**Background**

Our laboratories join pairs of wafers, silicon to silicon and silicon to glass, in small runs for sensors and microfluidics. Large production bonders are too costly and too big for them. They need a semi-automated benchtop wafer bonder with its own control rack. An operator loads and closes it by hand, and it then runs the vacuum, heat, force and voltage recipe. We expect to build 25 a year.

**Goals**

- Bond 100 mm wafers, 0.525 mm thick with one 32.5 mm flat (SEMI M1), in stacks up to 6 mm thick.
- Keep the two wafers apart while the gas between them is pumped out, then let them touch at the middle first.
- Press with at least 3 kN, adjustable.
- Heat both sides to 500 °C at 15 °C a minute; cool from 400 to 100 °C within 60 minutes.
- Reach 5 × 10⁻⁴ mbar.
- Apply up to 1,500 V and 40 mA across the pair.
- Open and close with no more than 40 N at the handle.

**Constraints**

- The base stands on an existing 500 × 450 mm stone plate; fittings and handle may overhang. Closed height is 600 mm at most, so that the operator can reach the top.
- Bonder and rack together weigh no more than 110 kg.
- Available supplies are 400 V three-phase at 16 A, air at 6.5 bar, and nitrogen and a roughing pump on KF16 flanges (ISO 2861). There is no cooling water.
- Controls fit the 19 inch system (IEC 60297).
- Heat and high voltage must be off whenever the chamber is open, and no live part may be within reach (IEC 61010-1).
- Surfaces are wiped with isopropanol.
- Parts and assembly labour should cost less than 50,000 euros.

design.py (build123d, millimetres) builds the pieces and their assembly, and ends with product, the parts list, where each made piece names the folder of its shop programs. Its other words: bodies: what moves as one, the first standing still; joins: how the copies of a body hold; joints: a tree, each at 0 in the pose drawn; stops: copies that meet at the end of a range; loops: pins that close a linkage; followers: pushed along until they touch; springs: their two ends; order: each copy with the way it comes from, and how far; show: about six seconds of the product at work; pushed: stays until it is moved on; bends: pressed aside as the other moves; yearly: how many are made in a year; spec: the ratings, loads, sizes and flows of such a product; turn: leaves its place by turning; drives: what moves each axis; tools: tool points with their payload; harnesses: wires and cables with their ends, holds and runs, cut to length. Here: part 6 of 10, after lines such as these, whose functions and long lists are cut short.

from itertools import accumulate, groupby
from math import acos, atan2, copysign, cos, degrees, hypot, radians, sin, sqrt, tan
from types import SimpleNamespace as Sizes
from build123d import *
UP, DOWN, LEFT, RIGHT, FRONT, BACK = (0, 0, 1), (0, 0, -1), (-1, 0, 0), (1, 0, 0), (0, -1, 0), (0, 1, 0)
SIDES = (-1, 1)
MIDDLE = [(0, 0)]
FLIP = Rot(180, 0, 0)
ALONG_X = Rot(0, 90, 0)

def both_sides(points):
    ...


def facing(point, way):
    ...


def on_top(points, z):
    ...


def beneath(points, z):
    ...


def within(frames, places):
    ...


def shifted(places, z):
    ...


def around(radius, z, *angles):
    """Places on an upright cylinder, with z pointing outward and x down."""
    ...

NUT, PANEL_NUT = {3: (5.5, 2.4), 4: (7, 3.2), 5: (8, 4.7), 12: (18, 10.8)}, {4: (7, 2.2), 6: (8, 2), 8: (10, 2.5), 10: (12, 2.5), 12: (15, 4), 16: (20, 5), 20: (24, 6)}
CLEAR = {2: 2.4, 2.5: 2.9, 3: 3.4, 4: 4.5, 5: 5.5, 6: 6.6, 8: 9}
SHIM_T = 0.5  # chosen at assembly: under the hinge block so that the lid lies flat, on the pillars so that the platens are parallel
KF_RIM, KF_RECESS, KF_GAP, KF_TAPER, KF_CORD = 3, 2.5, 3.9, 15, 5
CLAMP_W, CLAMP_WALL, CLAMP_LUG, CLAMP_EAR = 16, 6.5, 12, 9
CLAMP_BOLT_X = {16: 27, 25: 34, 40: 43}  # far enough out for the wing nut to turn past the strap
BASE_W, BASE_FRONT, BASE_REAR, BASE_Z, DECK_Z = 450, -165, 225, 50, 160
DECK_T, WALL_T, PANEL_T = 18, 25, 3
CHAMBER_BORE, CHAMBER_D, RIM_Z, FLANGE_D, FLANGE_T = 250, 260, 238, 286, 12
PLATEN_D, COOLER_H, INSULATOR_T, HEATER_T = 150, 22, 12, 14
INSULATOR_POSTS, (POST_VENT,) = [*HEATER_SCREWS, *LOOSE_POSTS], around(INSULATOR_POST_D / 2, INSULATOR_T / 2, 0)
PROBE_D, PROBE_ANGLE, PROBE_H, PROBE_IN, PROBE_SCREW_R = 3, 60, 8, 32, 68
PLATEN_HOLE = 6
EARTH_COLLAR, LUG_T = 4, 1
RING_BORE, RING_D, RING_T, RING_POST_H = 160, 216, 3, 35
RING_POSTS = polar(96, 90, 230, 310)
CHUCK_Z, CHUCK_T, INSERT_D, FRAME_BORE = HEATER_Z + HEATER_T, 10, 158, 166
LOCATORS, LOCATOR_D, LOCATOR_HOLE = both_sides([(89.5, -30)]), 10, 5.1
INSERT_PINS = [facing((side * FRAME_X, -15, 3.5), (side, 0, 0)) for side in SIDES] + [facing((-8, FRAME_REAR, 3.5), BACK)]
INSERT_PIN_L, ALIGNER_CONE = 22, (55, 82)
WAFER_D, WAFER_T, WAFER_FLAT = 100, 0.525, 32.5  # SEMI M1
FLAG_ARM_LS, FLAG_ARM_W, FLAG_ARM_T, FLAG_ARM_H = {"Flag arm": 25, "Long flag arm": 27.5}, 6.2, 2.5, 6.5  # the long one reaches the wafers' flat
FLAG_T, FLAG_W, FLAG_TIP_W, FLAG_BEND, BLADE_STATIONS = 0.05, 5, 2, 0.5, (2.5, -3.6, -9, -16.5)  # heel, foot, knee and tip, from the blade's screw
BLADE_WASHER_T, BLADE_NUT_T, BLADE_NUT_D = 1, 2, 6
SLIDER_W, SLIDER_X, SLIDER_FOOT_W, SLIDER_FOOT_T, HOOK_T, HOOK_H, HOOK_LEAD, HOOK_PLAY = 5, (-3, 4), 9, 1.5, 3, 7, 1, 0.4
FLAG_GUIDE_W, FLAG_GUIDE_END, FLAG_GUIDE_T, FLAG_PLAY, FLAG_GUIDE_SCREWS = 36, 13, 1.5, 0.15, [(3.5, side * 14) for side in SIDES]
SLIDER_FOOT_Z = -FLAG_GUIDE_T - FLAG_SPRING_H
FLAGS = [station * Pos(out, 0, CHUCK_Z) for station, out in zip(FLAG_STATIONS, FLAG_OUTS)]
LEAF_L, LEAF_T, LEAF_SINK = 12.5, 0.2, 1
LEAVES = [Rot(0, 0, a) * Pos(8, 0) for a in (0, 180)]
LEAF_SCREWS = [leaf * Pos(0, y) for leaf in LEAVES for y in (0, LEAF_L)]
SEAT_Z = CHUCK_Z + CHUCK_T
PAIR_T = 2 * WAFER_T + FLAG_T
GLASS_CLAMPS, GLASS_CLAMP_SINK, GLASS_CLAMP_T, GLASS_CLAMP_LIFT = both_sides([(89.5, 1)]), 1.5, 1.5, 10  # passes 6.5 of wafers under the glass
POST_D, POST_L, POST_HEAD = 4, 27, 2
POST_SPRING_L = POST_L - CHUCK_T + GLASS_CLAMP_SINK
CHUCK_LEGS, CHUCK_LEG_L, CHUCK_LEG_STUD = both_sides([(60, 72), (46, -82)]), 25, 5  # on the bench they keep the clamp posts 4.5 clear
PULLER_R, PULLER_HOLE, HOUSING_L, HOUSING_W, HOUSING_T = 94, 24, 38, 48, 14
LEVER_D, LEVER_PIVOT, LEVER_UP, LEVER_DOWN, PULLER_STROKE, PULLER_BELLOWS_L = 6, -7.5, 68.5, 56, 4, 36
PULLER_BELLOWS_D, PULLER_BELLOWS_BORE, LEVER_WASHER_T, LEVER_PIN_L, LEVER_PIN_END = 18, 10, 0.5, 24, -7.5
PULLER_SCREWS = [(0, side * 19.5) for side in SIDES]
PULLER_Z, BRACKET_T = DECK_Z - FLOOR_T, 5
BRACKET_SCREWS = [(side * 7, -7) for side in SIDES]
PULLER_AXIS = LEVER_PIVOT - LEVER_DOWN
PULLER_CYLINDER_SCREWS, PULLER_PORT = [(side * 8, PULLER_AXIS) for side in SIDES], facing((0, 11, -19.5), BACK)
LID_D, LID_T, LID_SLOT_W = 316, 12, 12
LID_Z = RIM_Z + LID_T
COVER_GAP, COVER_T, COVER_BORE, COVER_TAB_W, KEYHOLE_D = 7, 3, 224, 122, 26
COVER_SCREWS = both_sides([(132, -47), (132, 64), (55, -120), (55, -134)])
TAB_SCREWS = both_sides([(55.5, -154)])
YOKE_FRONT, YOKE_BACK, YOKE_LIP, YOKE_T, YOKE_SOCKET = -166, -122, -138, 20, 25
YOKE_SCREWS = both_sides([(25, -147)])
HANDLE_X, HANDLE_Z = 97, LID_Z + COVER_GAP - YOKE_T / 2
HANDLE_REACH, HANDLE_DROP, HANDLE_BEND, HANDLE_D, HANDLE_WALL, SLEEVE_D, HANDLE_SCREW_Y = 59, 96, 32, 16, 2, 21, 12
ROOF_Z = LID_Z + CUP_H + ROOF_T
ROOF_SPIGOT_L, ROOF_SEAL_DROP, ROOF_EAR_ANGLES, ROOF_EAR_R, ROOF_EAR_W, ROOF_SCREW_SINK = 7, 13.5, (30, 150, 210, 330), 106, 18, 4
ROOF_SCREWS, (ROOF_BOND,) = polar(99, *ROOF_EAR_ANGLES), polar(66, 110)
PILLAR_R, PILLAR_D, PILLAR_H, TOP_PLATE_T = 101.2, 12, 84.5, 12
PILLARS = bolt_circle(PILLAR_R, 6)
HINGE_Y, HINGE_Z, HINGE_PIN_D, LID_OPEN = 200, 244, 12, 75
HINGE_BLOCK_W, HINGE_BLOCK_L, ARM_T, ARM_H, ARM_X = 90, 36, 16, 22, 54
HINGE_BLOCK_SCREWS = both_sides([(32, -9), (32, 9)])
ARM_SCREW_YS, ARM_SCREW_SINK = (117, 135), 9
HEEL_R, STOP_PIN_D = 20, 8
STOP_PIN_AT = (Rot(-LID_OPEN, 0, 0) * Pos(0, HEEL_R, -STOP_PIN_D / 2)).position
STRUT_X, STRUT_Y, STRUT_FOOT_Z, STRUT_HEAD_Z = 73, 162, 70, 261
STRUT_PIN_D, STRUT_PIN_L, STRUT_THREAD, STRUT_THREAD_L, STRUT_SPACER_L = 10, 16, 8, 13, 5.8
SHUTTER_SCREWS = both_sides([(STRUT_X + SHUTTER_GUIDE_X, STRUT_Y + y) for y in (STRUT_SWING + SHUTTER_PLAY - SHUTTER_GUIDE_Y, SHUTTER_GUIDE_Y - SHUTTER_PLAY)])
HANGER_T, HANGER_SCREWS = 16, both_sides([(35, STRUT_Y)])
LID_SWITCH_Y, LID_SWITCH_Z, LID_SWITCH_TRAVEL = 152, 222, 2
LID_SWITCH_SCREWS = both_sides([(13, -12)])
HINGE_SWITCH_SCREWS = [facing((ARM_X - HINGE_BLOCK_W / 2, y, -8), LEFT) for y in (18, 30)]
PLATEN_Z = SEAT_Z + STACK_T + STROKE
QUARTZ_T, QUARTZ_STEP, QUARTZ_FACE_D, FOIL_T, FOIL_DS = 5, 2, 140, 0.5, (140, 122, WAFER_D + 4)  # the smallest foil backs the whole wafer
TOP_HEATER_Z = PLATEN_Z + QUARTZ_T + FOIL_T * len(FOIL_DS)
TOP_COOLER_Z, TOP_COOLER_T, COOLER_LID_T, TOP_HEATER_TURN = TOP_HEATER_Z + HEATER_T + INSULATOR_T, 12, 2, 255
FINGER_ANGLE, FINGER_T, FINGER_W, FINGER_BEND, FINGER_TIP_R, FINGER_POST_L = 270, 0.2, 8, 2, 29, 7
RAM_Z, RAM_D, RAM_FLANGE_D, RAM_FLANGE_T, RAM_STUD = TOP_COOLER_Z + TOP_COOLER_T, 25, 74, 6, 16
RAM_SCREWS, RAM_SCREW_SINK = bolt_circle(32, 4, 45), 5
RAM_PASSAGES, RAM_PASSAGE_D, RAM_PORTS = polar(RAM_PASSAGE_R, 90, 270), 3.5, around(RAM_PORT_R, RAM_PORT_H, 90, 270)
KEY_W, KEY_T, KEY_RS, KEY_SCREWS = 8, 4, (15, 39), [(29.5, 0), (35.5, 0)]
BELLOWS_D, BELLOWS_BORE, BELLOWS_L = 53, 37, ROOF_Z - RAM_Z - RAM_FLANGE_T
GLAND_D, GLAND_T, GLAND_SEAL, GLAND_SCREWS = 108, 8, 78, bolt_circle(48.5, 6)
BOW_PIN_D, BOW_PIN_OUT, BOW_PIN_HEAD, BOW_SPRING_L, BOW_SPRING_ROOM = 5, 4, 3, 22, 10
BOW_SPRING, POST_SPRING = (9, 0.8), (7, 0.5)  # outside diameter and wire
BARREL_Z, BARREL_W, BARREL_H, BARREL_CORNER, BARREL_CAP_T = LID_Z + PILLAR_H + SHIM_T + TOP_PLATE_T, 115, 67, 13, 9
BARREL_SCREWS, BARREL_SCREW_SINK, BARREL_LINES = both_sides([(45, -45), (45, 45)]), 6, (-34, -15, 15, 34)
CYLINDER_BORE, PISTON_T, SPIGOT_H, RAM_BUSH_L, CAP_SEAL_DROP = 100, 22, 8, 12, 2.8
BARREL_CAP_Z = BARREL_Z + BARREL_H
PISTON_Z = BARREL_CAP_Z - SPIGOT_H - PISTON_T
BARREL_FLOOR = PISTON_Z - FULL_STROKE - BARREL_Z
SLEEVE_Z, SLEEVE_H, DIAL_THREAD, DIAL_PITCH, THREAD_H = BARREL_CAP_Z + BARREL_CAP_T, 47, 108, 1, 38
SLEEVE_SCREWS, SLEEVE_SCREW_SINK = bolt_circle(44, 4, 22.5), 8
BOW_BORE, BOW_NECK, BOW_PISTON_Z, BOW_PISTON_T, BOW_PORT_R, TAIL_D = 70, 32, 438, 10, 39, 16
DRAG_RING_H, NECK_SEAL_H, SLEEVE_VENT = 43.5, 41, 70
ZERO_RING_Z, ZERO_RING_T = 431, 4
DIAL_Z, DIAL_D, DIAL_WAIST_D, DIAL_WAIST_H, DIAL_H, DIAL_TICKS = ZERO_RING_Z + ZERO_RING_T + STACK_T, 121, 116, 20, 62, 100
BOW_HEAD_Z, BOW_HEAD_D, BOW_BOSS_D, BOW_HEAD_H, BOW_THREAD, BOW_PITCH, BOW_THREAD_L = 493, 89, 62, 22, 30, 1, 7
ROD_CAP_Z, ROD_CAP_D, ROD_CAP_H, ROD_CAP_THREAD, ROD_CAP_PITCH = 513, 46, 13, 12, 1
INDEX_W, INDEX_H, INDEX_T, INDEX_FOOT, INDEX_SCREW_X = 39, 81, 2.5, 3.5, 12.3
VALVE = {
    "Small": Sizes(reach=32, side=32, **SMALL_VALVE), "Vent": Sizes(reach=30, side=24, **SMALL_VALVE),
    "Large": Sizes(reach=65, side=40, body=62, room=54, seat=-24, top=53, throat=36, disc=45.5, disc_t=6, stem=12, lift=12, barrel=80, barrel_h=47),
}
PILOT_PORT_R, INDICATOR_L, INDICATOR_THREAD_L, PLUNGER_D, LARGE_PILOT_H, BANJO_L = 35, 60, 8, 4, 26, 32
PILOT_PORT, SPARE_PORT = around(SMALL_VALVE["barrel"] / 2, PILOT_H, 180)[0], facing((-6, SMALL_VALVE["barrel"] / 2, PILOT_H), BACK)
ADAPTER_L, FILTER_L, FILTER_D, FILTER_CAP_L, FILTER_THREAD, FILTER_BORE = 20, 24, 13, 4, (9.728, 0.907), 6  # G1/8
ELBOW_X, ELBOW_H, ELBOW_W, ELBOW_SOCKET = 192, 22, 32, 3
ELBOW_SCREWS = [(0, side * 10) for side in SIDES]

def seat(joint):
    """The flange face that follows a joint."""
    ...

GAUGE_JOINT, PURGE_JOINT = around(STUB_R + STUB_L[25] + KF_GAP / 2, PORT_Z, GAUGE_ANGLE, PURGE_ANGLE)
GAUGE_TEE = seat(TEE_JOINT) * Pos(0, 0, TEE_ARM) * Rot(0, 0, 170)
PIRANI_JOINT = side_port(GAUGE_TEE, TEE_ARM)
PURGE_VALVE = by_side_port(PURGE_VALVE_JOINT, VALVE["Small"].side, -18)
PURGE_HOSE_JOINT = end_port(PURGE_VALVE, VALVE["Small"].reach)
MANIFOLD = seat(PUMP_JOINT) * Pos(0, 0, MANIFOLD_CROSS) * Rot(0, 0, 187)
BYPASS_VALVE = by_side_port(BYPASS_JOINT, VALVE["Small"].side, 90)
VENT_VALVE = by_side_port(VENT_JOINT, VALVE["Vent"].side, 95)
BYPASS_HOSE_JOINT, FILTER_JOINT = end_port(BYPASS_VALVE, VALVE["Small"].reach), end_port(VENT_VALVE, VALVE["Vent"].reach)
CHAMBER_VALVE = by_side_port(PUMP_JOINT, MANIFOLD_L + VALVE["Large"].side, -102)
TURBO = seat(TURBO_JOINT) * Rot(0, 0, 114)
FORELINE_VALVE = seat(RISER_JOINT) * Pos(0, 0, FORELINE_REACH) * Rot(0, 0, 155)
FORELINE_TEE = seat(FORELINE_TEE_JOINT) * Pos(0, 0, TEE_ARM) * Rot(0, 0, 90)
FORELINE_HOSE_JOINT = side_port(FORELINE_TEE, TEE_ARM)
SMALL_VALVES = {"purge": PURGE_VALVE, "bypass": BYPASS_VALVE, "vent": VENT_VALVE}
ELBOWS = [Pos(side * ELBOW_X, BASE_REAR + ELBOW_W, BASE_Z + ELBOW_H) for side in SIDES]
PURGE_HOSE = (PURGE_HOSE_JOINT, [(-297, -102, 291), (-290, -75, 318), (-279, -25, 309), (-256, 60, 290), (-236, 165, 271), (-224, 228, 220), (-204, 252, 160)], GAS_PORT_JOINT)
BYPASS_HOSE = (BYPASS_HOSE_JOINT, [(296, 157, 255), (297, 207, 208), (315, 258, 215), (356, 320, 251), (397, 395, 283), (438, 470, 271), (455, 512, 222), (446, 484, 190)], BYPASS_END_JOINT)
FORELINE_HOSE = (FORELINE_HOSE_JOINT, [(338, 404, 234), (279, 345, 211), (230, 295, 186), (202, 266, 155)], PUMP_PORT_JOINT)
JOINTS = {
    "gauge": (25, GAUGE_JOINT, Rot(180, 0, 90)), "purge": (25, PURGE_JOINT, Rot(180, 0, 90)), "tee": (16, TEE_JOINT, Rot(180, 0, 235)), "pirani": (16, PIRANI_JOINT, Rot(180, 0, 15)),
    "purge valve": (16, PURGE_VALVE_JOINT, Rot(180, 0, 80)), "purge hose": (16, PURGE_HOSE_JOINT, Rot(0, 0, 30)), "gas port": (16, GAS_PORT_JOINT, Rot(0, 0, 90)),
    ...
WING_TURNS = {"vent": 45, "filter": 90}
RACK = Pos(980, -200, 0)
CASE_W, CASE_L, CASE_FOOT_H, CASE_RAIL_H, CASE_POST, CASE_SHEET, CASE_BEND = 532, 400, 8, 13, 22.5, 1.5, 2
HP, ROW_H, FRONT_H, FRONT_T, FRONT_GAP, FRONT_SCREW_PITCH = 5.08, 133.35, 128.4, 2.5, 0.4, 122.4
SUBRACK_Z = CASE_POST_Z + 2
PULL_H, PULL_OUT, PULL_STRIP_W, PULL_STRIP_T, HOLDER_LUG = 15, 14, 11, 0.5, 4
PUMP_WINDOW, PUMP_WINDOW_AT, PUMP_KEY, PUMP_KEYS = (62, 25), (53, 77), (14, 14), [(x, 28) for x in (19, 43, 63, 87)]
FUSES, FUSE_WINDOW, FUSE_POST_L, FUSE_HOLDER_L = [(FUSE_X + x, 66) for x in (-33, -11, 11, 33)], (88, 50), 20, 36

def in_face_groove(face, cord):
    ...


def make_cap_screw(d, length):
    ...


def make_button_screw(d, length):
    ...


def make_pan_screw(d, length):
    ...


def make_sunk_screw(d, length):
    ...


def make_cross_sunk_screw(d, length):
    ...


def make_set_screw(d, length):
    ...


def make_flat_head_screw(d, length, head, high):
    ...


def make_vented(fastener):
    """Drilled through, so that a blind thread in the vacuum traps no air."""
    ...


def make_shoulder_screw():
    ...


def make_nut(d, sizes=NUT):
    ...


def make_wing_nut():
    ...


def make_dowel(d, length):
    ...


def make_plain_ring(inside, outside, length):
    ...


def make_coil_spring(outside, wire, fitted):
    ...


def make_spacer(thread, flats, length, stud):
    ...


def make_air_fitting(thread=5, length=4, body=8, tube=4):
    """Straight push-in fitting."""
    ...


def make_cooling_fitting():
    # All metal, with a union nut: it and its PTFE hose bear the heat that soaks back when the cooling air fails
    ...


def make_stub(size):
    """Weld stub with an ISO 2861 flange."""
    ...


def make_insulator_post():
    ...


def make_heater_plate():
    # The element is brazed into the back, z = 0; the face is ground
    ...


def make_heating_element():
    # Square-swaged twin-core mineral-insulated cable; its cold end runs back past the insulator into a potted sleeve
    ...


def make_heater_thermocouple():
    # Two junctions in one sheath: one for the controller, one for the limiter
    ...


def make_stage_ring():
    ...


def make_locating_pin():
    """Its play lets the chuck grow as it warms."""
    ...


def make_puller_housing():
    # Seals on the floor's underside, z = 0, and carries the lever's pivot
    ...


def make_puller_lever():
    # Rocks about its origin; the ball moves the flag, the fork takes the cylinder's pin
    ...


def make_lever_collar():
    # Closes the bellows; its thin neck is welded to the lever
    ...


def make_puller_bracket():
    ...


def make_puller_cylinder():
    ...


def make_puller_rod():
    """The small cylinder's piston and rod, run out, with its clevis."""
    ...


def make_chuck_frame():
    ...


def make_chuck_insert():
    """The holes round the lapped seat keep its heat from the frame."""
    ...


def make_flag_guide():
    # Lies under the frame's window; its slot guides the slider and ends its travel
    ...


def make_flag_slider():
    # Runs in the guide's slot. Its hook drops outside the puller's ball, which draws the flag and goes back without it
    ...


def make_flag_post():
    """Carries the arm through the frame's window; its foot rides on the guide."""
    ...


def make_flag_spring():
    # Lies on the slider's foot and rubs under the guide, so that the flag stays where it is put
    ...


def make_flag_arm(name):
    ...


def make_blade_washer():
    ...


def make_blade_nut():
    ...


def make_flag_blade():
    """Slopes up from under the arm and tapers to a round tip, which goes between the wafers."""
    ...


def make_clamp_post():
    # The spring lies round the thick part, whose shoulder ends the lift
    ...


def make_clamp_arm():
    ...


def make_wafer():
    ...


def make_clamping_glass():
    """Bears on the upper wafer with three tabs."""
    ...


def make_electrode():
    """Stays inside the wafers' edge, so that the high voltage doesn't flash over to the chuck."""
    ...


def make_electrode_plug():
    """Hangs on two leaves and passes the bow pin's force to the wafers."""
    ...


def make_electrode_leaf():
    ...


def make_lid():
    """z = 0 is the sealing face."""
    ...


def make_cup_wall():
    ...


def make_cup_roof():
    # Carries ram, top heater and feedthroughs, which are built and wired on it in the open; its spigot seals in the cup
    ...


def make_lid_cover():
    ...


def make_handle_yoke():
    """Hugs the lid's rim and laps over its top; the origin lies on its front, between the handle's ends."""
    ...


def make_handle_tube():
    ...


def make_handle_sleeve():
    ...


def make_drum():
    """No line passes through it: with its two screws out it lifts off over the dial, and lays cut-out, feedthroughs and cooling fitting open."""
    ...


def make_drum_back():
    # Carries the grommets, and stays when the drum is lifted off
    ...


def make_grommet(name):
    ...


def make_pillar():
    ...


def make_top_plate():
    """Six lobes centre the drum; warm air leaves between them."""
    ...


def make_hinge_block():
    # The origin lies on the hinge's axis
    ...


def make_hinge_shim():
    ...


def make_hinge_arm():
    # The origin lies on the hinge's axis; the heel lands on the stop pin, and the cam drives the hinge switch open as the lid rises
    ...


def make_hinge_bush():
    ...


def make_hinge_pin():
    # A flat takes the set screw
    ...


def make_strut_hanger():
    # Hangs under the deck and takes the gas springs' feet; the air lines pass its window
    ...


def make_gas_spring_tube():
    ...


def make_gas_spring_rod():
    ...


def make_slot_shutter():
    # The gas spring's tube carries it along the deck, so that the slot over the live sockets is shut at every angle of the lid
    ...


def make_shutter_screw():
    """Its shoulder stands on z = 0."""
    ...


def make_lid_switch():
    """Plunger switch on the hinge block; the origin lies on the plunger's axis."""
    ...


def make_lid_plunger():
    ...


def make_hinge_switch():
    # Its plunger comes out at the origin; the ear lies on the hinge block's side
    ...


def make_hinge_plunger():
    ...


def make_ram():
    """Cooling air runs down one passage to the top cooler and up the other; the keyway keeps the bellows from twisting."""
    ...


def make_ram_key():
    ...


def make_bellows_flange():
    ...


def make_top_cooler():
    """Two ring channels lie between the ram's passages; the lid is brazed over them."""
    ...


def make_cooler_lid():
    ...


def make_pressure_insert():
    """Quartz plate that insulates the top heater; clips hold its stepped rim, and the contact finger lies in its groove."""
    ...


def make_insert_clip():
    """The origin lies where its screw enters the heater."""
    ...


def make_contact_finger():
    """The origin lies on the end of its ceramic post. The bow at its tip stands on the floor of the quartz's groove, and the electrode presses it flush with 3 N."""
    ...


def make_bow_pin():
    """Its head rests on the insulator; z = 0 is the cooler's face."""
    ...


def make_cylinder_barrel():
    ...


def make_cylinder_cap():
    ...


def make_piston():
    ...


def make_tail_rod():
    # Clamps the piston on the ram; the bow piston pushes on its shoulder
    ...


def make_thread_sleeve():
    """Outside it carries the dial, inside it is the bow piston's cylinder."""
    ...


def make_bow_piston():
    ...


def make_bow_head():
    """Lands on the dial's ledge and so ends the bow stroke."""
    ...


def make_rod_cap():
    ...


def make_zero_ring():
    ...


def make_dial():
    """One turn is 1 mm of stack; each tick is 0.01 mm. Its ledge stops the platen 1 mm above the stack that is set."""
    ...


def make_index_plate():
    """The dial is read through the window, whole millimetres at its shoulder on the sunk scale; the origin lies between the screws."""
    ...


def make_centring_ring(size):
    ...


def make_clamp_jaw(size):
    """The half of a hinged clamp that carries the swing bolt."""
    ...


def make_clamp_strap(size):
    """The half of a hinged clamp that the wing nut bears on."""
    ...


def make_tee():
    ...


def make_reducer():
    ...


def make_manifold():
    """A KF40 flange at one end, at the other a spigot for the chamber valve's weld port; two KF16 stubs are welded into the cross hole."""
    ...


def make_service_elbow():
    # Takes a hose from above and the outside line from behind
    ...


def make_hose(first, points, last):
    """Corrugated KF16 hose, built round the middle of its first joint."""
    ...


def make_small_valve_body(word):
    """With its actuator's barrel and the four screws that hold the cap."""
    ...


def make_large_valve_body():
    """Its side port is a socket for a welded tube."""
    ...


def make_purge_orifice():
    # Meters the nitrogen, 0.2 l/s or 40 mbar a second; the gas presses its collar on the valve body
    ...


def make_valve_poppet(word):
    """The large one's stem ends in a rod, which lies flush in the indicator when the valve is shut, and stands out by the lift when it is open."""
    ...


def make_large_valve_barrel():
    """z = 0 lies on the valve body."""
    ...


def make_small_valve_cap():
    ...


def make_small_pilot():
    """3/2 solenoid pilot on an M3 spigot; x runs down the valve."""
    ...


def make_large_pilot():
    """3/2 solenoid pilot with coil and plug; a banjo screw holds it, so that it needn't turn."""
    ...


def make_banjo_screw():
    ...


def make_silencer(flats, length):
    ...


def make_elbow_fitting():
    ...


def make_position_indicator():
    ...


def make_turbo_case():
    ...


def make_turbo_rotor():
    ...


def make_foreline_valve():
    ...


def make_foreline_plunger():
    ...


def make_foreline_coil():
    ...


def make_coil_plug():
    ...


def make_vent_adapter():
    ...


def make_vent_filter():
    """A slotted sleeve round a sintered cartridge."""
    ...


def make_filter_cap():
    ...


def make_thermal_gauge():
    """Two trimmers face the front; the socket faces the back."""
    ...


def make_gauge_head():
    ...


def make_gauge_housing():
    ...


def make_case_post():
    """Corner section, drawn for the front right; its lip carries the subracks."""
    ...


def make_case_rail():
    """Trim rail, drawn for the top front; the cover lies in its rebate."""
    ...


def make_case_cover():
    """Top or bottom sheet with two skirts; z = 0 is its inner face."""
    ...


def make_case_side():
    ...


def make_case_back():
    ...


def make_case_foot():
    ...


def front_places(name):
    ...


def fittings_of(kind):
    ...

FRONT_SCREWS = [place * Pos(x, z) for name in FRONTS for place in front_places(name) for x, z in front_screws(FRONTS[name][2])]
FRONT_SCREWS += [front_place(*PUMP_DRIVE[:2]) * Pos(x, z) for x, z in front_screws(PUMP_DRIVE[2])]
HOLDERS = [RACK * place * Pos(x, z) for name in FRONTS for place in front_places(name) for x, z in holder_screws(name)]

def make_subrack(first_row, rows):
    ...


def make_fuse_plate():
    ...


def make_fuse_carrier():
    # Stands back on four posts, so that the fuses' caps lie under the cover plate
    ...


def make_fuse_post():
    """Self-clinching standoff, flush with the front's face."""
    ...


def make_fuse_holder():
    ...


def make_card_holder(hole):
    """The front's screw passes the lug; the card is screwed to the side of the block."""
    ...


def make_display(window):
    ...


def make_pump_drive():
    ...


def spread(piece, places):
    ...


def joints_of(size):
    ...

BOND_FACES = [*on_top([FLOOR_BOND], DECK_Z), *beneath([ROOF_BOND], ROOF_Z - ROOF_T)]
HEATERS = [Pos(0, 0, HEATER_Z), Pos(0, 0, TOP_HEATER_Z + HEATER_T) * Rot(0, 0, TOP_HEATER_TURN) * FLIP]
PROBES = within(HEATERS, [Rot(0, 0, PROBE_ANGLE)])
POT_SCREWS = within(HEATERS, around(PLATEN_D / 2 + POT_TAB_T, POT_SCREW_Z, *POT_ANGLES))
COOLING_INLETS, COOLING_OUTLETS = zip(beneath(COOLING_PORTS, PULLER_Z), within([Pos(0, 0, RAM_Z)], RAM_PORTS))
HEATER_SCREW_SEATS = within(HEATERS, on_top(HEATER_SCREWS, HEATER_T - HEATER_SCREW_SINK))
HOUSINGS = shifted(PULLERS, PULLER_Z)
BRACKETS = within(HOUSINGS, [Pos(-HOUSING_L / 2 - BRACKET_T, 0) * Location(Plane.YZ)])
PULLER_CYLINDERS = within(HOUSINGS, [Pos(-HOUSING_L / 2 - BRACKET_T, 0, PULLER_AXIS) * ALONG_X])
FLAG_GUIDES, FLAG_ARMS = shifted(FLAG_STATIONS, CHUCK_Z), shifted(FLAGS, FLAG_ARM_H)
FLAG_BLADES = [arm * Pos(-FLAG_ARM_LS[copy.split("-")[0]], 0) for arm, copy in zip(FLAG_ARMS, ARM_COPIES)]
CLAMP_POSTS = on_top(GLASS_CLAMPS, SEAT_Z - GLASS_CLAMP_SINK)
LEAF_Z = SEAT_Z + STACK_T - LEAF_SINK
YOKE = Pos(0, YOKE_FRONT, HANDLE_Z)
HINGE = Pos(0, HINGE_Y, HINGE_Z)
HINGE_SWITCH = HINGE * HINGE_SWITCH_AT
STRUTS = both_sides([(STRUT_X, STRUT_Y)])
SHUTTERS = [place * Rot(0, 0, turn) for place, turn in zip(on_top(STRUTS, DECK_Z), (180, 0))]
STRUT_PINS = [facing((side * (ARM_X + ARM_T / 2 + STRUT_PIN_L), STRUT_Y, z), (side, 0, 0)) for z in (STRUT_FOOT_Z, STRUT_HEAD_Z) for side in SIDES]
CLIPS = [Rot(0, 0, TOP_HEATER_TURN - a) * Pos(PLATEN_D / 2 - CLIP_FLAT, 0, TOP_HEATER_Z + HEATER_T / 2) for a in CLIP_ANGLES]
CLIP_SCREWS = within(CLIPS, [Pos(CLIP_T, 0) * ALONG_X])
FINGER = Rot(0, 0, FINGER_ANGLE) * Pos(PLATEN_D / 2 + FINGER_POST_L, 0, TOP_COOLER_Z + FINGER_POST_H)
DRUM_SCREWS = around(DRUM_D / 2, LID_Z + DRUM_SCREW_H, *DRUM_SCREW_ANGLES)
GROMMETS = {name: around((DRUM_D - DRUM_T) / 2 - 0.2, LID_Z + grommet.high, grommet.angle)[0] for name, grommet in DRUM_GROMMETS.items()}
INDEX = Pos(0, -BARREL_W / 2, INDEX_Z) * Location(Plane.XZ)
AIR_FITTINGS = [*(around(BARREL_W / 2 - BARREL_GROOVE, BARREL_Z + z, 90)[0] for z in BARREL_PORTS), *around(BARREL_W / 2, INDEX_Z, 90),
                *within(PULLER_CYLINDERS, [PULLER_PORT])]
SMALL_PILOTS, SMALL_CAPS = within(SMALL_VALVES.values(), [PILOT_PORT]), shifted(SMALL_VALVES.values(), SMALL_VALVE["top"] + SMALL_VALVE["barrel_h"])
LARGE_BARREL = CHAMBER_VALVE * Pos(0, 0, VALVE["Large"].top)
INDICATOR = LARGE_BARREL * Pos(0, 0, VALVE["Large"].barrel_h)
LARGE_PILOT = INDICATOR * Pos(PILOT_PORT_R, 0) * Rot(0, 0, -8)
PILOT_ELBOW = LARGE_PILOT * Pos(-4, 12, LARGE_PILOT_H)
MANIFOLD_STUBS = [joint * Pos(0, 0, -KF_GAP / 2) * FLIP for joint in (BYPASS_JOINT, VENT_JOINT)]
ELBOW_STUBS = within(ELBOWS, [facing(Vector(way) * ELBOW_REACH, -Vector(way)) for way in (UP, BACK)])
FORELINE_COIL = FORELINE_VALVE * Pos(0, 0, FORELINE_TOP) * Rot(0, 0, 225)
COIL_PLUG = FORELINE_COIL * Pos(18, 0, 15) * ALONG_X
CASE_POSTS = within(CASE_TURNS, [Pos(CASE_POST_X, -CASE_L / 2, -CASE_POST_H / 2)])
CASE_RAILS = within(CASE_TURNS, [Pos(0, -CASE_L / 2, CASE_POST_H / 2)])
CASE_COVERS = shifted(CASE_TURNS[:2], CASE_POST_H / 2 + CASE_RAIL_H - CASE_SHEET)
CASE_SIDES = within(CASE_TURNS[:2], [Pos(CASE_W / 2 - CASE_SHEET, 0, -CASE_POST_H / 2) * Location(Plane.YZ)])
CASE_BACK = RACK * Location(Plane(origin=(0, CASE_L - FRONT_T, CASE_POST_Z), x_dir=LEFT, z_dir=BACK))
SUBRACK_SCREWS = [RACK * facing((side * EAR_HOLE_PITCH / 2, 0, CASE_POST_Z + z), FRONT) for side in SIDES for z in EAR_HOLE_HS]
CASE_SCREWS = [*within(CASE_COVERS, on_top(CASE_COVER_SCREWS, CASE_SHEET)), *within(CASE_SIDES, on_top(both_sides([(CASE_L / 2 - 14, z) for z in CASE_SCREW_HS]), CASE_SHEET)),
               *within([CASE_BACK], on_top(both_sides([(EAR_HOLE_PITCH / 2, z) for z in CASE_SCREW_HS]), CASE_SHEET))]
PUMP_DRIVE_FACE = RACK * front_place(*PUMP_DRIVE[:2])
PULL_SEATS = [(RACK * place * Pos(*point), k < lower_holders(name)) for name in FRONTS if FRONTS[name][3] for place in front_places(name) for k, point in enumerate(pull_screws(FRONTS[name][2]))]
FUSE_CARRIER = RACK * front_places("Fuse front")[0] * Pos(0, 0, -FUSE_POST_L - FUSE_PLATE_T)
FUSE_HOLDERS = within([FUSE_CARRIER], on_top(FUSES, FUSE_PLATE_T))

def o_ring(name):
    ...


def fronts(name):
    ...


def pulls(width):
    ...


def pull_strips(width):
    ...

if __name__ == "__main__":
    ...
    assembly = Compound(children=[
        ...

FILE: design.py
        *spread(make_insulator_post(), within(HEATERS, on_top(INSULATOR_POSTS, -INSULATOR_T))),  # Insulator post
        *spread(make_heater_plate(), HEATERS),  # Heater plate
        *spread(make_heating_element(), HEATERS),  # Heating element

        *spread(make_heater_thermocouple(), PROBES),  # Heater thermocouple
        *spread(make_set_screw(3, 6), within(PROBES, beneath([(PROBE_SCREW_R, 0)], PROBE_H - PROBE_D / 2 - 6))),  # Probe screw
        *spread(make_vented(make_cap_screw(4, 25)), HEATER_SCREW_SEATS),  # Heater screw
        *spread(make_vented(make_button_screw(4, 6)), shifted(BOND_FACES, LUG_T)),  # Earth screw
        *spread(make_vented(make_spacer(4, 7, RING_POST_H, 8)), on_top(RING_POSTS, DECK_Z)),  # Stage post
        Pos(0, 0, DECK_Z + RING_POST_H) * make_stage_ring(),  # Stage ring-1
        *spread(make_vented(make_button_screw(4, 8)), on_top(RING_POSTS, DECK_Z + RING_POST_H + RING_T)),  # Stage screw
        *spread(make_locating_pin(), on_top(LOCATORS, DECK_Z + RING_POST_H + RING_T)),  # Locating pin
        *spread(make_nut(5), beneath(LOCATORS, DECK_Z + RING_POST_H)),  # Locating nut
        *spread(make_air_fitting(), AIR_FITTINGS),  # Air fitting
        *spread(make_cooling_fitting(), COOLING_INLETS),  # Cooling fitting
        *spread(make_silencer(8, 10), COOLING_OUTLETS),  # Cooling silencer

        *spread(make_puller_housing(), HOUSINGS),  # Puller housing
        *spread(o_ring("Puller seal"), [in_face_groove(housing, 2) for housing in HOUSINGS]),  # Puller seal
        *spread(make_cap_screw(4, 20), within(HOUSINGS, beneath(PULLER_SCREWS, -HOUSING_T))),  # Puller screw
        *spread(make_plain_ring(PULLER_BELLOWS_BORE, PULLER_BELLOWS_D, PULLER_BELLOWS_L), HOUSINGS),  # Puller bellows
        *spread(make_puller_lever(), shifted(HOUSINGS, LEVER_PIVOT)),  # Puller lever
        *spread(make_lever_collar(), shifted(HOUSINGS, PULLER_BELLOWS_L)),  # Lever collar
        *spread(make_plain_ring(3.1, 5.4, LEVER_WASHER_T), within(HOUSINGS, around(LEVER_D / 2 + 0.05, LEVER_PIVOT, 90, 270))),  # Lever washer
        *spread(make_dowel(3, LEVER_PIN_L), within(HOUSINGS, [facing((0, LEVER_PIN_END, LEVER_PIVOT), BACK)])),  # Lever pin
        *spread(make_puller_bracket(), BRACKETS),  # Puller bracket
        *spread(make_cap_screw(4, 12), within(BRACKETS, beneath(BRACKET_SCREWS, 0))),  # Bracket screw
        *spread(make_puller_cylinder(), PULLER_CYLINDERS),  # Puller cylinder
        *spread(make_puller_rod(), PULLER_CYLINDERS),  # Puller rod
        *spread(make_cap_screw(3, 10), within(BRACKETS, on_top(PULLER_CYLINDER_SCREWS, BRACKET_T))),  # Puller cylinder screw
        *spread(make_dowel(3, 8), within(HOUSINGS, [facing((0, -4, PULLER_AXIS), BACK)])),  # Clevis pin

        Pos(0, 0, CHUCK_Z) * make_chuck_frame(),  # Chuck frame-1
        Pos(0, 0, CHUCK_Z) * make_chuck_insert(),  # Chuck insert-1
        *spread(make_dowel(3, 20), shifted(within([Pos(0, 0, CHUCK_Z)], INSERT_PINS), -INSERT_PIN_L)),  # Insert pin
        *spread(make_vented(make_spacer(4, 7, CHUCK_LEG_L, CHUCK_LEG_STUD)), beneath(CHUCK_LEGS, CHUCK_Z)),  # Chuck leg
        *spread(make_flag_guide(), FLAG_GUIDES),  # Flag guide
        *spread(make_vented(make_button_screw(3, 5)), within(FLAG_GUIDES, beneath(FLAG_GUIDE_SCREWS, -FLAG_GUIDE_T))),  # Guide screw
        *spread(make_flag_slider(), FLAGS),  # Flag slider
        *spread(make_flag_spring(), within(FLAGS, [Pos(sum(SLIDER_X) / 2, 0, SLIDER_FOOT_Z) * Rot(0, 0, 90)])),  # Flag spring
        *spread(make_flag_post(), FLAGS),  # Flag post
        *spread(make_flag_arm("Flag arm"), FLAG_ARMS[:2]),  # Flag arm
        FLAG_ARMS[2] * make_flag_arm("Long flag arm"),  # Long flag arm-1
        *spread(make_cross_sunk_screw(2.5, 12), shifted(FLAG_ARMS, FLAG_ARM_T)),  # Flag screw
        *spread(make_flag_blade(), FLAG_BLADES),  # Flag blade
        *spread(make_blade_washer(), shifted(FLAG_BLADES, FLAG_ARM_T)),  # Blade washer
        *spread(make_cross_sunk_screw(2, 6), shifted(FLAG_BLADES, FLAG_ARM_T + BLADE_WASHER_T)),  # Blade screw
        *spread(make_blade_nut(), within(FLAG_BLADES, beneath(MIDDLE, -FLAG_T))),  # Blade nut
        *spread(make_clamp_post(), CLAMP_POSTS),  # Clamp post
        *spread(make_coil_spring(*POST_SPRING, POST_SPRING_L), shifted(CLAMP_POSTS, -POST_L)),  # Clamp spring
        *spread(make_clamp_arm(), CLAMP_POSTS),  # Clamp arm
        *spread(make_pan_screw(2, 5), shifted(CLAMP_POSTS, GLASS_CLAMP_T)),  # Clamp screw
        *spread(make_wafer(), [Pos(0, 0, SEAT_Z), Pos(0, 0, SEAT_Z + WAFER_T + FLAG_T)]),  # Wafer
        Pos(0, 0, SEAT_Z + PAIR_T) * make_clamping_glass(),  # Clamping glass-1
        Pos(0, 0, SEAT_Z + PAIR_T) * make_electrode(),  # Electrode-1
        Pos(0, 0, SEAT_Z + PAIR_T) * make_electrode_plug(),  # Electrode plug-1
        *spread(make_electrode_leaf(), shifted(LEAVES, LEAF_Z)),  # Electrode leaf
        *spread(make_flat_head_screw(2, 2, 4, 0.6), shifted(LEAF_SCREWS, LEAF_Z + LEAF_T)),  # Leaf screw

        Pos(0, HINGE_Y, DECK_Z) * make_hinge_shim(),  # Hinge shim-1
        HINGE * make_hinge_block(),  # Hinge block-1
        *spread(make_cap_screw(8, 35), within([HINGE], beneath(HINGE_BLOCK_SCREWS, DECK_Z - DECK_T - HINGE_Z))),  # Block screw
        HINGE * ALONG_X * make_hinge_pin(),  # Hinge pin-1
        HINGE * Pos(0, 0, HINGE_PIN_D / 2 - 1 + 10) * make_set_screw(6, 10),  # Hinge set screw-1
        HINGE * Pos(STOP_PIN_AT) * ALONG_X * Pos(0, 0, -60) * make_dowel(STOP_PIN_D, 120),  # Stop pin-1
        HINGE * facing(STOP_PIN_AT, BACK) * Pos(0, 0, STOP_PIN_D / 2 + 10) * make_set_screw(6, 10),  # Hinge set screw-2
        *spread(make_hinge_arm(), [HINGE * Pos(side * ARM_X, 0) for side in SIDES]),  # Hinge arm
        *spread(make_hinge_bush(), [HINGE * facing((side * (ARM_X - ARM_T / 2), 0, 0), (side, 0, 0)) for side in SIDES]),  # Hinge bush
        *spread(make_cap_screw(6, 20), on_top(both_sides([(ARM_X, y) for y in ARM_SCREW_YS]), LID_Z + ARM_H - ARM_SCREW_SINK)),  # Arm screw
        Pos(0, STRUT_Y, DECK_Z - DECK_T) * make_strut_hanger(),  # Strut hanger-1
        *spread(make_cap_screw(6, 25), on_top(HANGER_SCREWS, DECK_Z - 7)),  # Hanger screw
        *spread(make_slot_shutter(), SHUTTERS),  # Slot shutter
        *spread(make_shutter_screw(), on_top(SHUTTER_SCREWS, DECK_Z)),  # Shutter screw
        *spread(make_gas_spring_rod(), on_top(STRUTS, STRUT_FOOT_Z)),  # Gas spring rod
        *spread(make_gas_spring_tube(), on_top(STRUTS, STRUT_HEAD_Z)),  # Gas spring tube
        *spread(make_shoulder_screw(), STRUT_PINS),  # Strut pin
        *spread(make_plain_ring(STRUT_PIN_D + 0.1, 16, STRUT_SPACER_L), shifted(STRUT_PINS, -STRUT_PIN_L)),  # Strut spacer
        Pos(0, LID_SWITCH_Y, LID_SWITCH_Z) * make_lid_switch(),  # Lid switch-1
        Pos(0, LID_SWITCH_Y, LID_SWITCH_Z) * make_lid_plunger(),  # Lid plunger-1
        *spread(make_cap_screw(4, 12), [facing((x, HINGE_Y - HINGE_BLOCK_L / 2 - 3, LID_SWITCH_Z + z), FRONT) for x, z in LID_SWITCH_SCREWS]),  # Bracket screw
        HINGE_SWITCH * make_hinge_switch(),  # Hinge switch-1
        HINGE_SWITCH * make_hinge_plunger(),  # Hinge plunger-1
        *spread(make_cap_screw(4, 12), within([HINGE_SWITCH], shifted(HINGE_SWITCH_SCREWS, 3))),  # Bracket screw

        Pos(0, 0, RIM_Z) * make_lid(),  # Lid-1
        Pos(0, 0, LID_Z) * make_cup_wall(),  # Cup wall-1
        Pos(0, 0, ROOF_Z) * make_cup_roof(),  # Cup roof-1
        Pos(0, 0, ROOF_Z - ROOF_SEAL_DROP) * o_ring("Roof seal"),  # Roof seal-1
        *spread(make_cap_screw(5, 65), on_top(ROOF_SCREWS, ROOF_Z - ROOF_SCREW_SINK)),  # Roof screw
        Pos(0, 0, LID_Z + COVER_GAP) * make_lid_cover(),  # Lid cover-1
        *spread(make_plain_ring(2.7, 5, COVER_GAP), on_top(COVER_SCREWS, LID_Z)),  # Cover spacer
        *spread(make_sunk_screw(2.5, 14), on_top(COVER_SCREWS, LID_Z + COVER_GAP + COVER_T)),  # Cover screw
        *spread(make_pan_screw(6, 12), on_top(TAB_SCREWS, LID_Z + COVER_GAP + COVER_T)),  # Tab screw
        YOKE * make_handle_yoke(),  # Handle yoke-1
        *spread(make_sunk_screw(6, 14), on_top(YOKE_SCREWS, LID_Z + COVER_GAP)),  # Yoke screw
        facing((0, YOKE_FRONT, RIM_Z + LID_T / 2), FRONT) * make_sunk_screw(4, 16),  # Yoke front screw-1
        YOKE * make_handle_tube(),  # Handle tube-1
        YOKE * make_handle_sleeve(),  # Handle sleeve-1
        *spread(make_cap_screw(4, 5), within([YOKE], beneath(both_sides([(HANDLE_X, HANDLE_SCREW_Y)]), 0.8 - YOKE_T / 2))),  # Handle screw
        *spread(make_pillar(), [Rot(0, 0, a) * Pos(PILLAR_R, 0, LID_Z) for a in range(0, 360, 60)]),  # Pillar
        Pos(0, 0, LID_Z) * make_drum(),  # Drum-1
        Pos(0, 0, LID_Z) * make_drum_back(),  # Drum back-1
        *spread(make_button_screw(3, 8), DRUM_SCREWS),  # Drum screw
        GROMMETS["Conduit grommet"] * make_grommet("Conduit grommet"),  # Conduit grommet-1
        GROMMETS["Hose grommet"] * make_grommet("Hose grommet"),  # Hose grommet-1
        *spread(make_plain_ring(6.1, PILLAR_D, SHIM_T), on_top(PILLARS, LID_Z + PILLAR_H)),  # Pillar shim
        Pos(0, 0, BARREL_Z - TOP_PLATE_T) * make_top_plate(),  # Top plate-1
        *spread(make_cap_screw(6, 25), on_top(PILLARS, BARREL_Z)),  # Pillar screw

        Pos(0, 0, RAM_Z) * make_ram(),  # Ram-1
        Pos(0, 0, RAM_Z + RAM_FLANGE_T) * make_plain_ring(BELLOWS_BORE, BELLOWS_D, BELLOWS_L),  # Ram bellows-1
        Pos(0, 0, ROOF_Z) * make_bellows_flange(),  # Bellows flange-1
        in_face_groove(Pos(0, 0, ROOF_Z) * FLIP, 3) * o_ring("Flange seal"),  # Flange seal-1
        *spread(make_cap_screw(4, 12), on_top(GLAND_SCREWS, ROOF_Z + GLAND_T)),  # Flange screw
        Pos(0, 0, ROOF_Z + GLAND_T) * make_ram_key(),  # Ram key-1
        *spread(make_cap_screw(3, 8), on_top(KEY_SCREWS, ROOF_Z + GLAND_T + KEY_T)),  # Key screw
        *spread(o_ring("Ram seal"), [in_face_groove(port, 1.5) for port in beneath(RAM_PASSAGES, RAM_Z)]),  # Ram seal
        Pos(0, 0, RAM_Z - COOLER_LID_T) * make_cooler_lid(),  # Cooler lid-1
        Pos(0, 0, TOP_COOLER_Z) * make_top_cooler(),  # Top cooler-1
        *spread(make_cap_screw(4, 12), beneath(RAM_SCREWS, TOP_COOLER_Z + RAM_SCREW_SINK)),  # Flange screw
        Pos(0, 0, PLATEN_Z + QUARTZ_T) * make_plain_ring(PLATEN_HOLE, FOIL_DS[0], FOIL_T),  # Large foil-1
        Pos(0, 0, PLATEN_Z + QUARTZ_T + FOIL_T) * make_plain_ring(PLATEN_HOLE, FOIL_DS[1], FOIL_T),  # Middle foil-1
        Pos(0, 0, TOP_HEATER_Z - FOIL_T) * make_plain_ring(PLATEN_HOLE, FOIL_DS[2], FOIL_T),  # Small foil-1
        Pos(0, 0, PLATEN_Z) * make_pressure_insert(),  # Pressure insert-1
        *spread(make_insert_clip(), CLIPS),  # Insert clip
        *spread(make_vented(make_button_screw(3, 6)), [*CLIP_SCREWS, *POT_SCREWS]),  # Clip screw
        FINGER * Pos(-FINGER_POST_L, 0) * ALONG_X * make_spacer(3, 8, FINGER_POST_L, 5),  # Finger post-1
        FINGER * make_contact_finger(),  # Contact finger-1
        FINGER * Pos(FINGER_T, 0) * ALONG_X * make_vented(make_button_screw(3, 4)),  # Finger screw-1
        Pos(0, 0, TOP_COOLER_Z) * make_bow_pin(),  # Bow pin-1
        Pos(0, 0, TOP_COOLER_Z + BOW_PIN_HEAD) * make_coil_spring(*BOW_SPRING, BOW_SPRING_L),  # Bow spring-1

        Pos(0, 0, BARREL_Z) * make_cylinder_barrel(),  # Cylinder barrel-1
        Pos(0, 0, BARREL_Z) * make_plain_ring(RAM_D + 0.04, RAM_D + 3, RAM_BUSH_L),  # Ram bush-1
        *spread(o_ring("Rod seal"), [Pos(0, 0, BARREL_Z + BARREL_FLOOR - 5), Pos(0, 0, BARREL_CAP_Z)]),  # Rod seal
        in_face_groove(Pos(0, 0, PISTON_Z) * FLIP, 1.5) * o_ring("Stud seal"),  # Stud seal-1
        Pos(0, 0, PISTON_Z) * make_piston(),  # Piston-1
        Pos(0, 0, PISTON_Z + PISTON_T / 2) * o_ring("Piston seal"),  # Piston seal-1
        Pos(0, 0, PISTON_Z + PISTON_T) * make_tail_rod(),  # Tail rod-1
        Pos(0, 0, BARREL_CAP_Z) * make_cylinder_cap(),  # Cylinder cap-1
        Pos(0, 0, BARREL_CAP_Z - CAP_SEAL_DROP) * o_ring("Cap seal"),  # Cap seal-1
        *spread(make_cap_screw(6, 80), on_top(BARREL_SCREWS, SLEEVE_Z - BARREL_SCREW_SINK)),  # Barrel screw
        Pos(0, BOW_PORT_R, SLEEVE_Z - 0.375) * o_ring("Passage seal"),  # Passage seal-1
        Pos(0, 0, SLEEVE_Z) * make_thread_sleeve(),  # Thread sleeve-1
        *spread(make_cap_screw(4, 45), on_top(SLEEVE_SCREWS, SLEEVE_Z + SLEEVE_H - SLEEVE_SCREW_SINK)),  # Sleeve screw
        Pos(0, 0, SLEEVE_Z + NECK_SEAL_H) * o_ring("Neck seal"),  # Neck seal-1
        Pos(0, 0, SLEEVE_Z + DRAG_RING_H) * o_ring("Drag ring"),  # Drag ring-1
        Pos(0, 0, BOW_PISTON_Z) * make_bow_piston(),  # Bow piston-1
        Pos(0, 0, BOW_PISTON_Z + BOW_PISTON_T / 2) * o_ring("Bow seal"),  # Bow seal-1
        Pos(0, 0, BOW_HEAD_Z) * make_bow_head(),  # Bow head-1
        Pos(0, 0, ROD_CAP_Z) * make_rod_cap(),  # Rod cap-1
        Pos(0, 0, ZERO_RING_Z) * make_zero_ring(),  # Zero ring-1
        *spread(make_set_screw(2.5, 6), around(DIAL_THREAD / 2 + 6, ZERO_RING_Z + ZERO_RING_T / 2, 60)),  # Zero screw
        Pos(0, 0, DIAL_Z) * make_dial(),  # Dial-1
        INDEX * make_index_plate(),  # Index plate-1
        *spread(make_cap_screw(3, 12), within([INDEX], on_top(both_sides([(INDEX_SCREW_X, 0)]), INDEX_FOOT + INDEX_T))),  # Index screw

        *spread(make_centring_ring(16), joints_of(16)),  # KF16 ring
        *spread(o_ring("KF16 seal"), joints_of(16)),  # KF16 seal
        *spread(make_clamp_jaw(16), joints_of(16)),  # KF16 clamp jaw
        *spread(make_clamp_strap(16), joints_of(16)),  # KF16 clamp strap
        *spread(make_centring_ring(25), joints_of(25)),  # KF25 ring
        *spread(o_ring("KF25 seal"), joints_of(25)),  # KF25 seal
        *spread(make_clamp_jaw(25), joints_of(25)),  # KF25 clamp jaw
        *spread(make_clamp_strap(25), joints_of(25)),  # KF25 clamp strap
        *spread(make_centring_ring(40), joints_of(40)),  # KF40 ring
        *spread(o_ring("KF40 seal"), joints_of(40)),  # KF40 seal
        *spread(make_clamp_jaw(40), joints_of(40)),  # KF40 clamp jaw
        *spread(make_clamp_strap(40), joints_of(40)),  # KF40 clamp strap
        *spread(make_wing_nut(), [place * turn * facing((CLAMP_BOLT_X[kf], CLAMP_EAR, 0), BACK) * Rot(0, 0, WING_TURNS.get(name, 0)) for name, (kf, place, turn) in JOINTS.items()]),  # Wing nut
        seat(GAUGE_JOINT) * make_gauge_head(),  # Gauge head-1
        seat(GAUGE_JOINT) * make_gauge_housing(),  # Gauge housing-1
        seat(PURGE_JOINT) * make_reducer(),  # Reducer-1
        *spread(make_tee(), [GAUGE_TEE, FORELINE_TEE]),  # Tee
        seat(PIRANI_JOINT) * make_thermal_gauge(),  # Thermal gauge-1
        MANIFOLD * make_manifold(),  # Manifold-1
        *spread(make_service_elbow(), ELBOWS),  # Service elbow
        *spread(make_cap_screw(4, 10), within(ELBOWS, [facing((x, -ELBOW_W - PANEL_T, z), FRONT) for x, z in ELBOW_SCREWS])),  # Elbow screw
        *spread(make_stub(16), [*MANIFOLD_STUBS, *ELBOW_STUBS]),  # KF16 stub

        Pos(PURGE_HOSE_JOINT.position) * make_hose(*PURGE_HOSE),  # Purge hose-1
        Pos(BYPASS_HOSE_JOINT.position) * make_hose(*BYPASS_HOSE),  # Bypass hose-1
        Pos(FORELINE_HOSE_JOINT.position) * make_hose(*FORELINE_HOSE),  # Foreline hose-1

        *spread(make_small_valve_body("Small"), [PURGE_VALVE, BYPASS_VALVE]),  # Small valve body
        *spread(make_valve_poppet("Small"), [PURGE_VALVE, BYPASS_VALVE]),  # Small poppet
        *spread(make_small_valve_cap(), SMALL_CAPS[:2]),  # Small valve cap
        PURGE_VALVE * Pos(0, 0, KF_RECESS - VALVE["Small"].reach) * make_purge_orifice(),  # Purge orifice-1
        VENT_VALVE * make_small_valve_body("Vent"),  # Vent valve body-1
        VENT_VALVE * make_valve_poppet("Vent"),  # Vent poppet-1
        SMALL_CAPS[2] * make_small_valve_cap(),  # Vent valve cap-1
        *spread(make_flat_head_screw(3, 3, 6, 2), within(SMALL_VALVES.values(), [SPARE_PORT])),  # Port plug
        *spread(make_small_pilot(), SMALL_PILOTS),  # Small pilot
        CHAMBER_VALVE * make_large_valve_body(),  # Large valve body-1
        CHAMBER_VALVE * make_valve_poppet("Large"),  # Large poppet-1
        LARGE_BARREL * make_large_valve_barrel(),  # Large valve barrel-1
        INDICATOR * make_position_indicator(),  # Position indicator-1
        LARGE_PILOT * make_large_pilot(),  # Large pilot-1
        LARGE_PILOT * Pos(0, 0, LARGE_PILOT_H) * make_banjo_screw(),  # Banjo screw-1
        LARGE_PILOT * facing((10, 4, 13), RIGHT) * make_silencer(10, 17),  # Silencer-1
        PILOT_ELBOW * make_elbow_fitting(),  # Elbow fitting-1
        TURBO * make_turbo_case(),  # Turbo case-1
        TURBO * make_turbo_rotor(),  # Turbo rotor-1
        FORELINE_VALVE * make_foreline_valve(),  # Foreline valve-1
        FORELINE_VALVE * make_foreline_plunger(),  # Foreline plunger-1
        FORELINE_COIL * make_foreline_coil(),  # Foreline coil-1
        COIL_PLUG * make_coil_plug(),  # Coil plug-1
        seat(FILTER_JOINT) * make_vent_adapter(),  # Vent adapter-1
        seat(FILTER_JOINT) * Pos(0, 0, ADAPTER_L) * make_vent_filter(),  # Vent filter-1
        seat(FILTER_JOINT) * Pos(0, 0, ADAPTER_L + FILTER_L) * make_filter_cap(),  # Filter cap-1

        *spread(make_case_post(), CASE_POSTS),  # Case post
        *spread(make_case_rail(), CASE_RAILS),  # Case rail
        *spread(make_case_cover(), CASE_COVERS),  # Case cover
        *spread(make_case_side(), CASE_SIDES),  # Case side
        CASE_BACK * make_case_back(),  # Case back-1
        *spread(make_button_screw(4, 8), CASE_SCREWS),  # Case screw
        *spread(make_case_foot(), within([RACK], on_top(both_sides([(225, 45), (225, CASE_L - 45)]), CASE_FOOT_H))),  # Case foot
        RACK * Pos(0, 0, SUBRACK_Z) * make_subrack(0, 2),  # Lower subrack-1
        RACK * Pos(0, 0, SUBRACK_Z + 2 * ROW_H) * make_subrack(2, 1),  # Upper subrack-1
        *spread(make_button_screw(6, 12), SUBRACK_SCREWS),  # Subrack screw
        *fronts("Interface front"),  # Interface front
        *fronts("Pneumatic front"),  # Pneumatic front
        *fronts("Valve state front"),  # Valve state front
        *fronts("Blank front 6"),  # Blank front 6
        *fronts("Blank front 14"),  # Blank front 14
        *fronts("Vacuum front"),  # Vacuum front
        *fronts("Monitor front"),  # Monitor front
        *fronts("Blank front 9"),  # Blank front 9
        *fronts("Driver front"),  # Driver front
        *fronts("Main switch front"),  # Main switch front
        *fronts("Processor front"),  # Processor front
        *fronts("Card front"),  # Card front
        *fronts("Enable front"),  # Enable front
        *fronts("Supply front"),  # Supply front
        *fronts("Fuse front"),  # Fuse front
        *fronts("Temperature front"),  # Temperature front
        *fronts("Blank front 7"),  # Blank front 7
        *fronts("Heater switch front"),  # Heater switch front
        *spread(make_pan_screw(2.5, 8), within([RACK], FRONT_SCREWS)),  # Front screw
        *spread(make_fuse_plate(), within([RACK], front_places("Fuse front"))),  # Fuse plate
        *spread(make_fuse_post(), fittings_of("fuse post")),  # Fuse post
        FUSE_CARRIER * make_fuse_carrier(),  # Fuse carrier-1
        *spread(make_fuse_holder(), FUSE_HOLDERS),  # Fuse holder
        *spread(make_nut(12, PANEL_NUT), within([FUSE_CARRIER], beneath(FUSES, 0))),  # Holder nut
        *pulls(3),  # Pull 3
        *pulls(5),  # Pull 5
        *pulls(10),  # Pull 10
        *pulls(12),  # Pull 12
        *pulls(14),  # Pull 14
        *pulls(21),  # Pull 21
        *pulls(46),  # Pull 46
        *pull_strips(3),  # Pull strip 3
        *pull_strips(5),  # Pull strip 5
        *pull_strips(10),  # Pull strip 10
        *pull_strips(12),  # Pull strip 12
        *pull_strips(14),  # Pull strip 14
        *pull_strips(21),  # Pull strip 21
        *pull_strips(46),  # Pull strip 46
        *spread(make_pan_screw(2.5, 8), [place * Pos(0, 0, -FRONT_T) * FLIP for place, held in PULL_SEATS if not held]),  # Pull screw
        *spread(make_pan_screw(2.5, 12), [place * Pos(0, 0, -FRONT_T - HOLDER_LUG) * FLIP for place, held in PULL_SEATS if held]),  # Long pull screw
        *spread(make_card_holder(CLEAR[2.5]), [place * Rot(0, 0, 180) for place, held in PULL_SEATS if held]),  # Lower holder
        *spread(make_card_holder(2.5), HOLDERS),  # Card holder
        *spread(make_pan_screw(2.5, 8), HOLDERS),  # Holder screw
        PUMP_DRIVE_FACE * make_pump_drive(),  # Pump drive-1
        PUMP_DRIVE_FACE * Pos(*PUMP_WINDOW_AT) * make_display(PUMP_WINDOW),  # Pump display-1
        *spread(make_display(PUMP_KEY), within([PUMP_DRIVE_FACE], on_top(PUMP_KEYS, 0))),  # Pump key
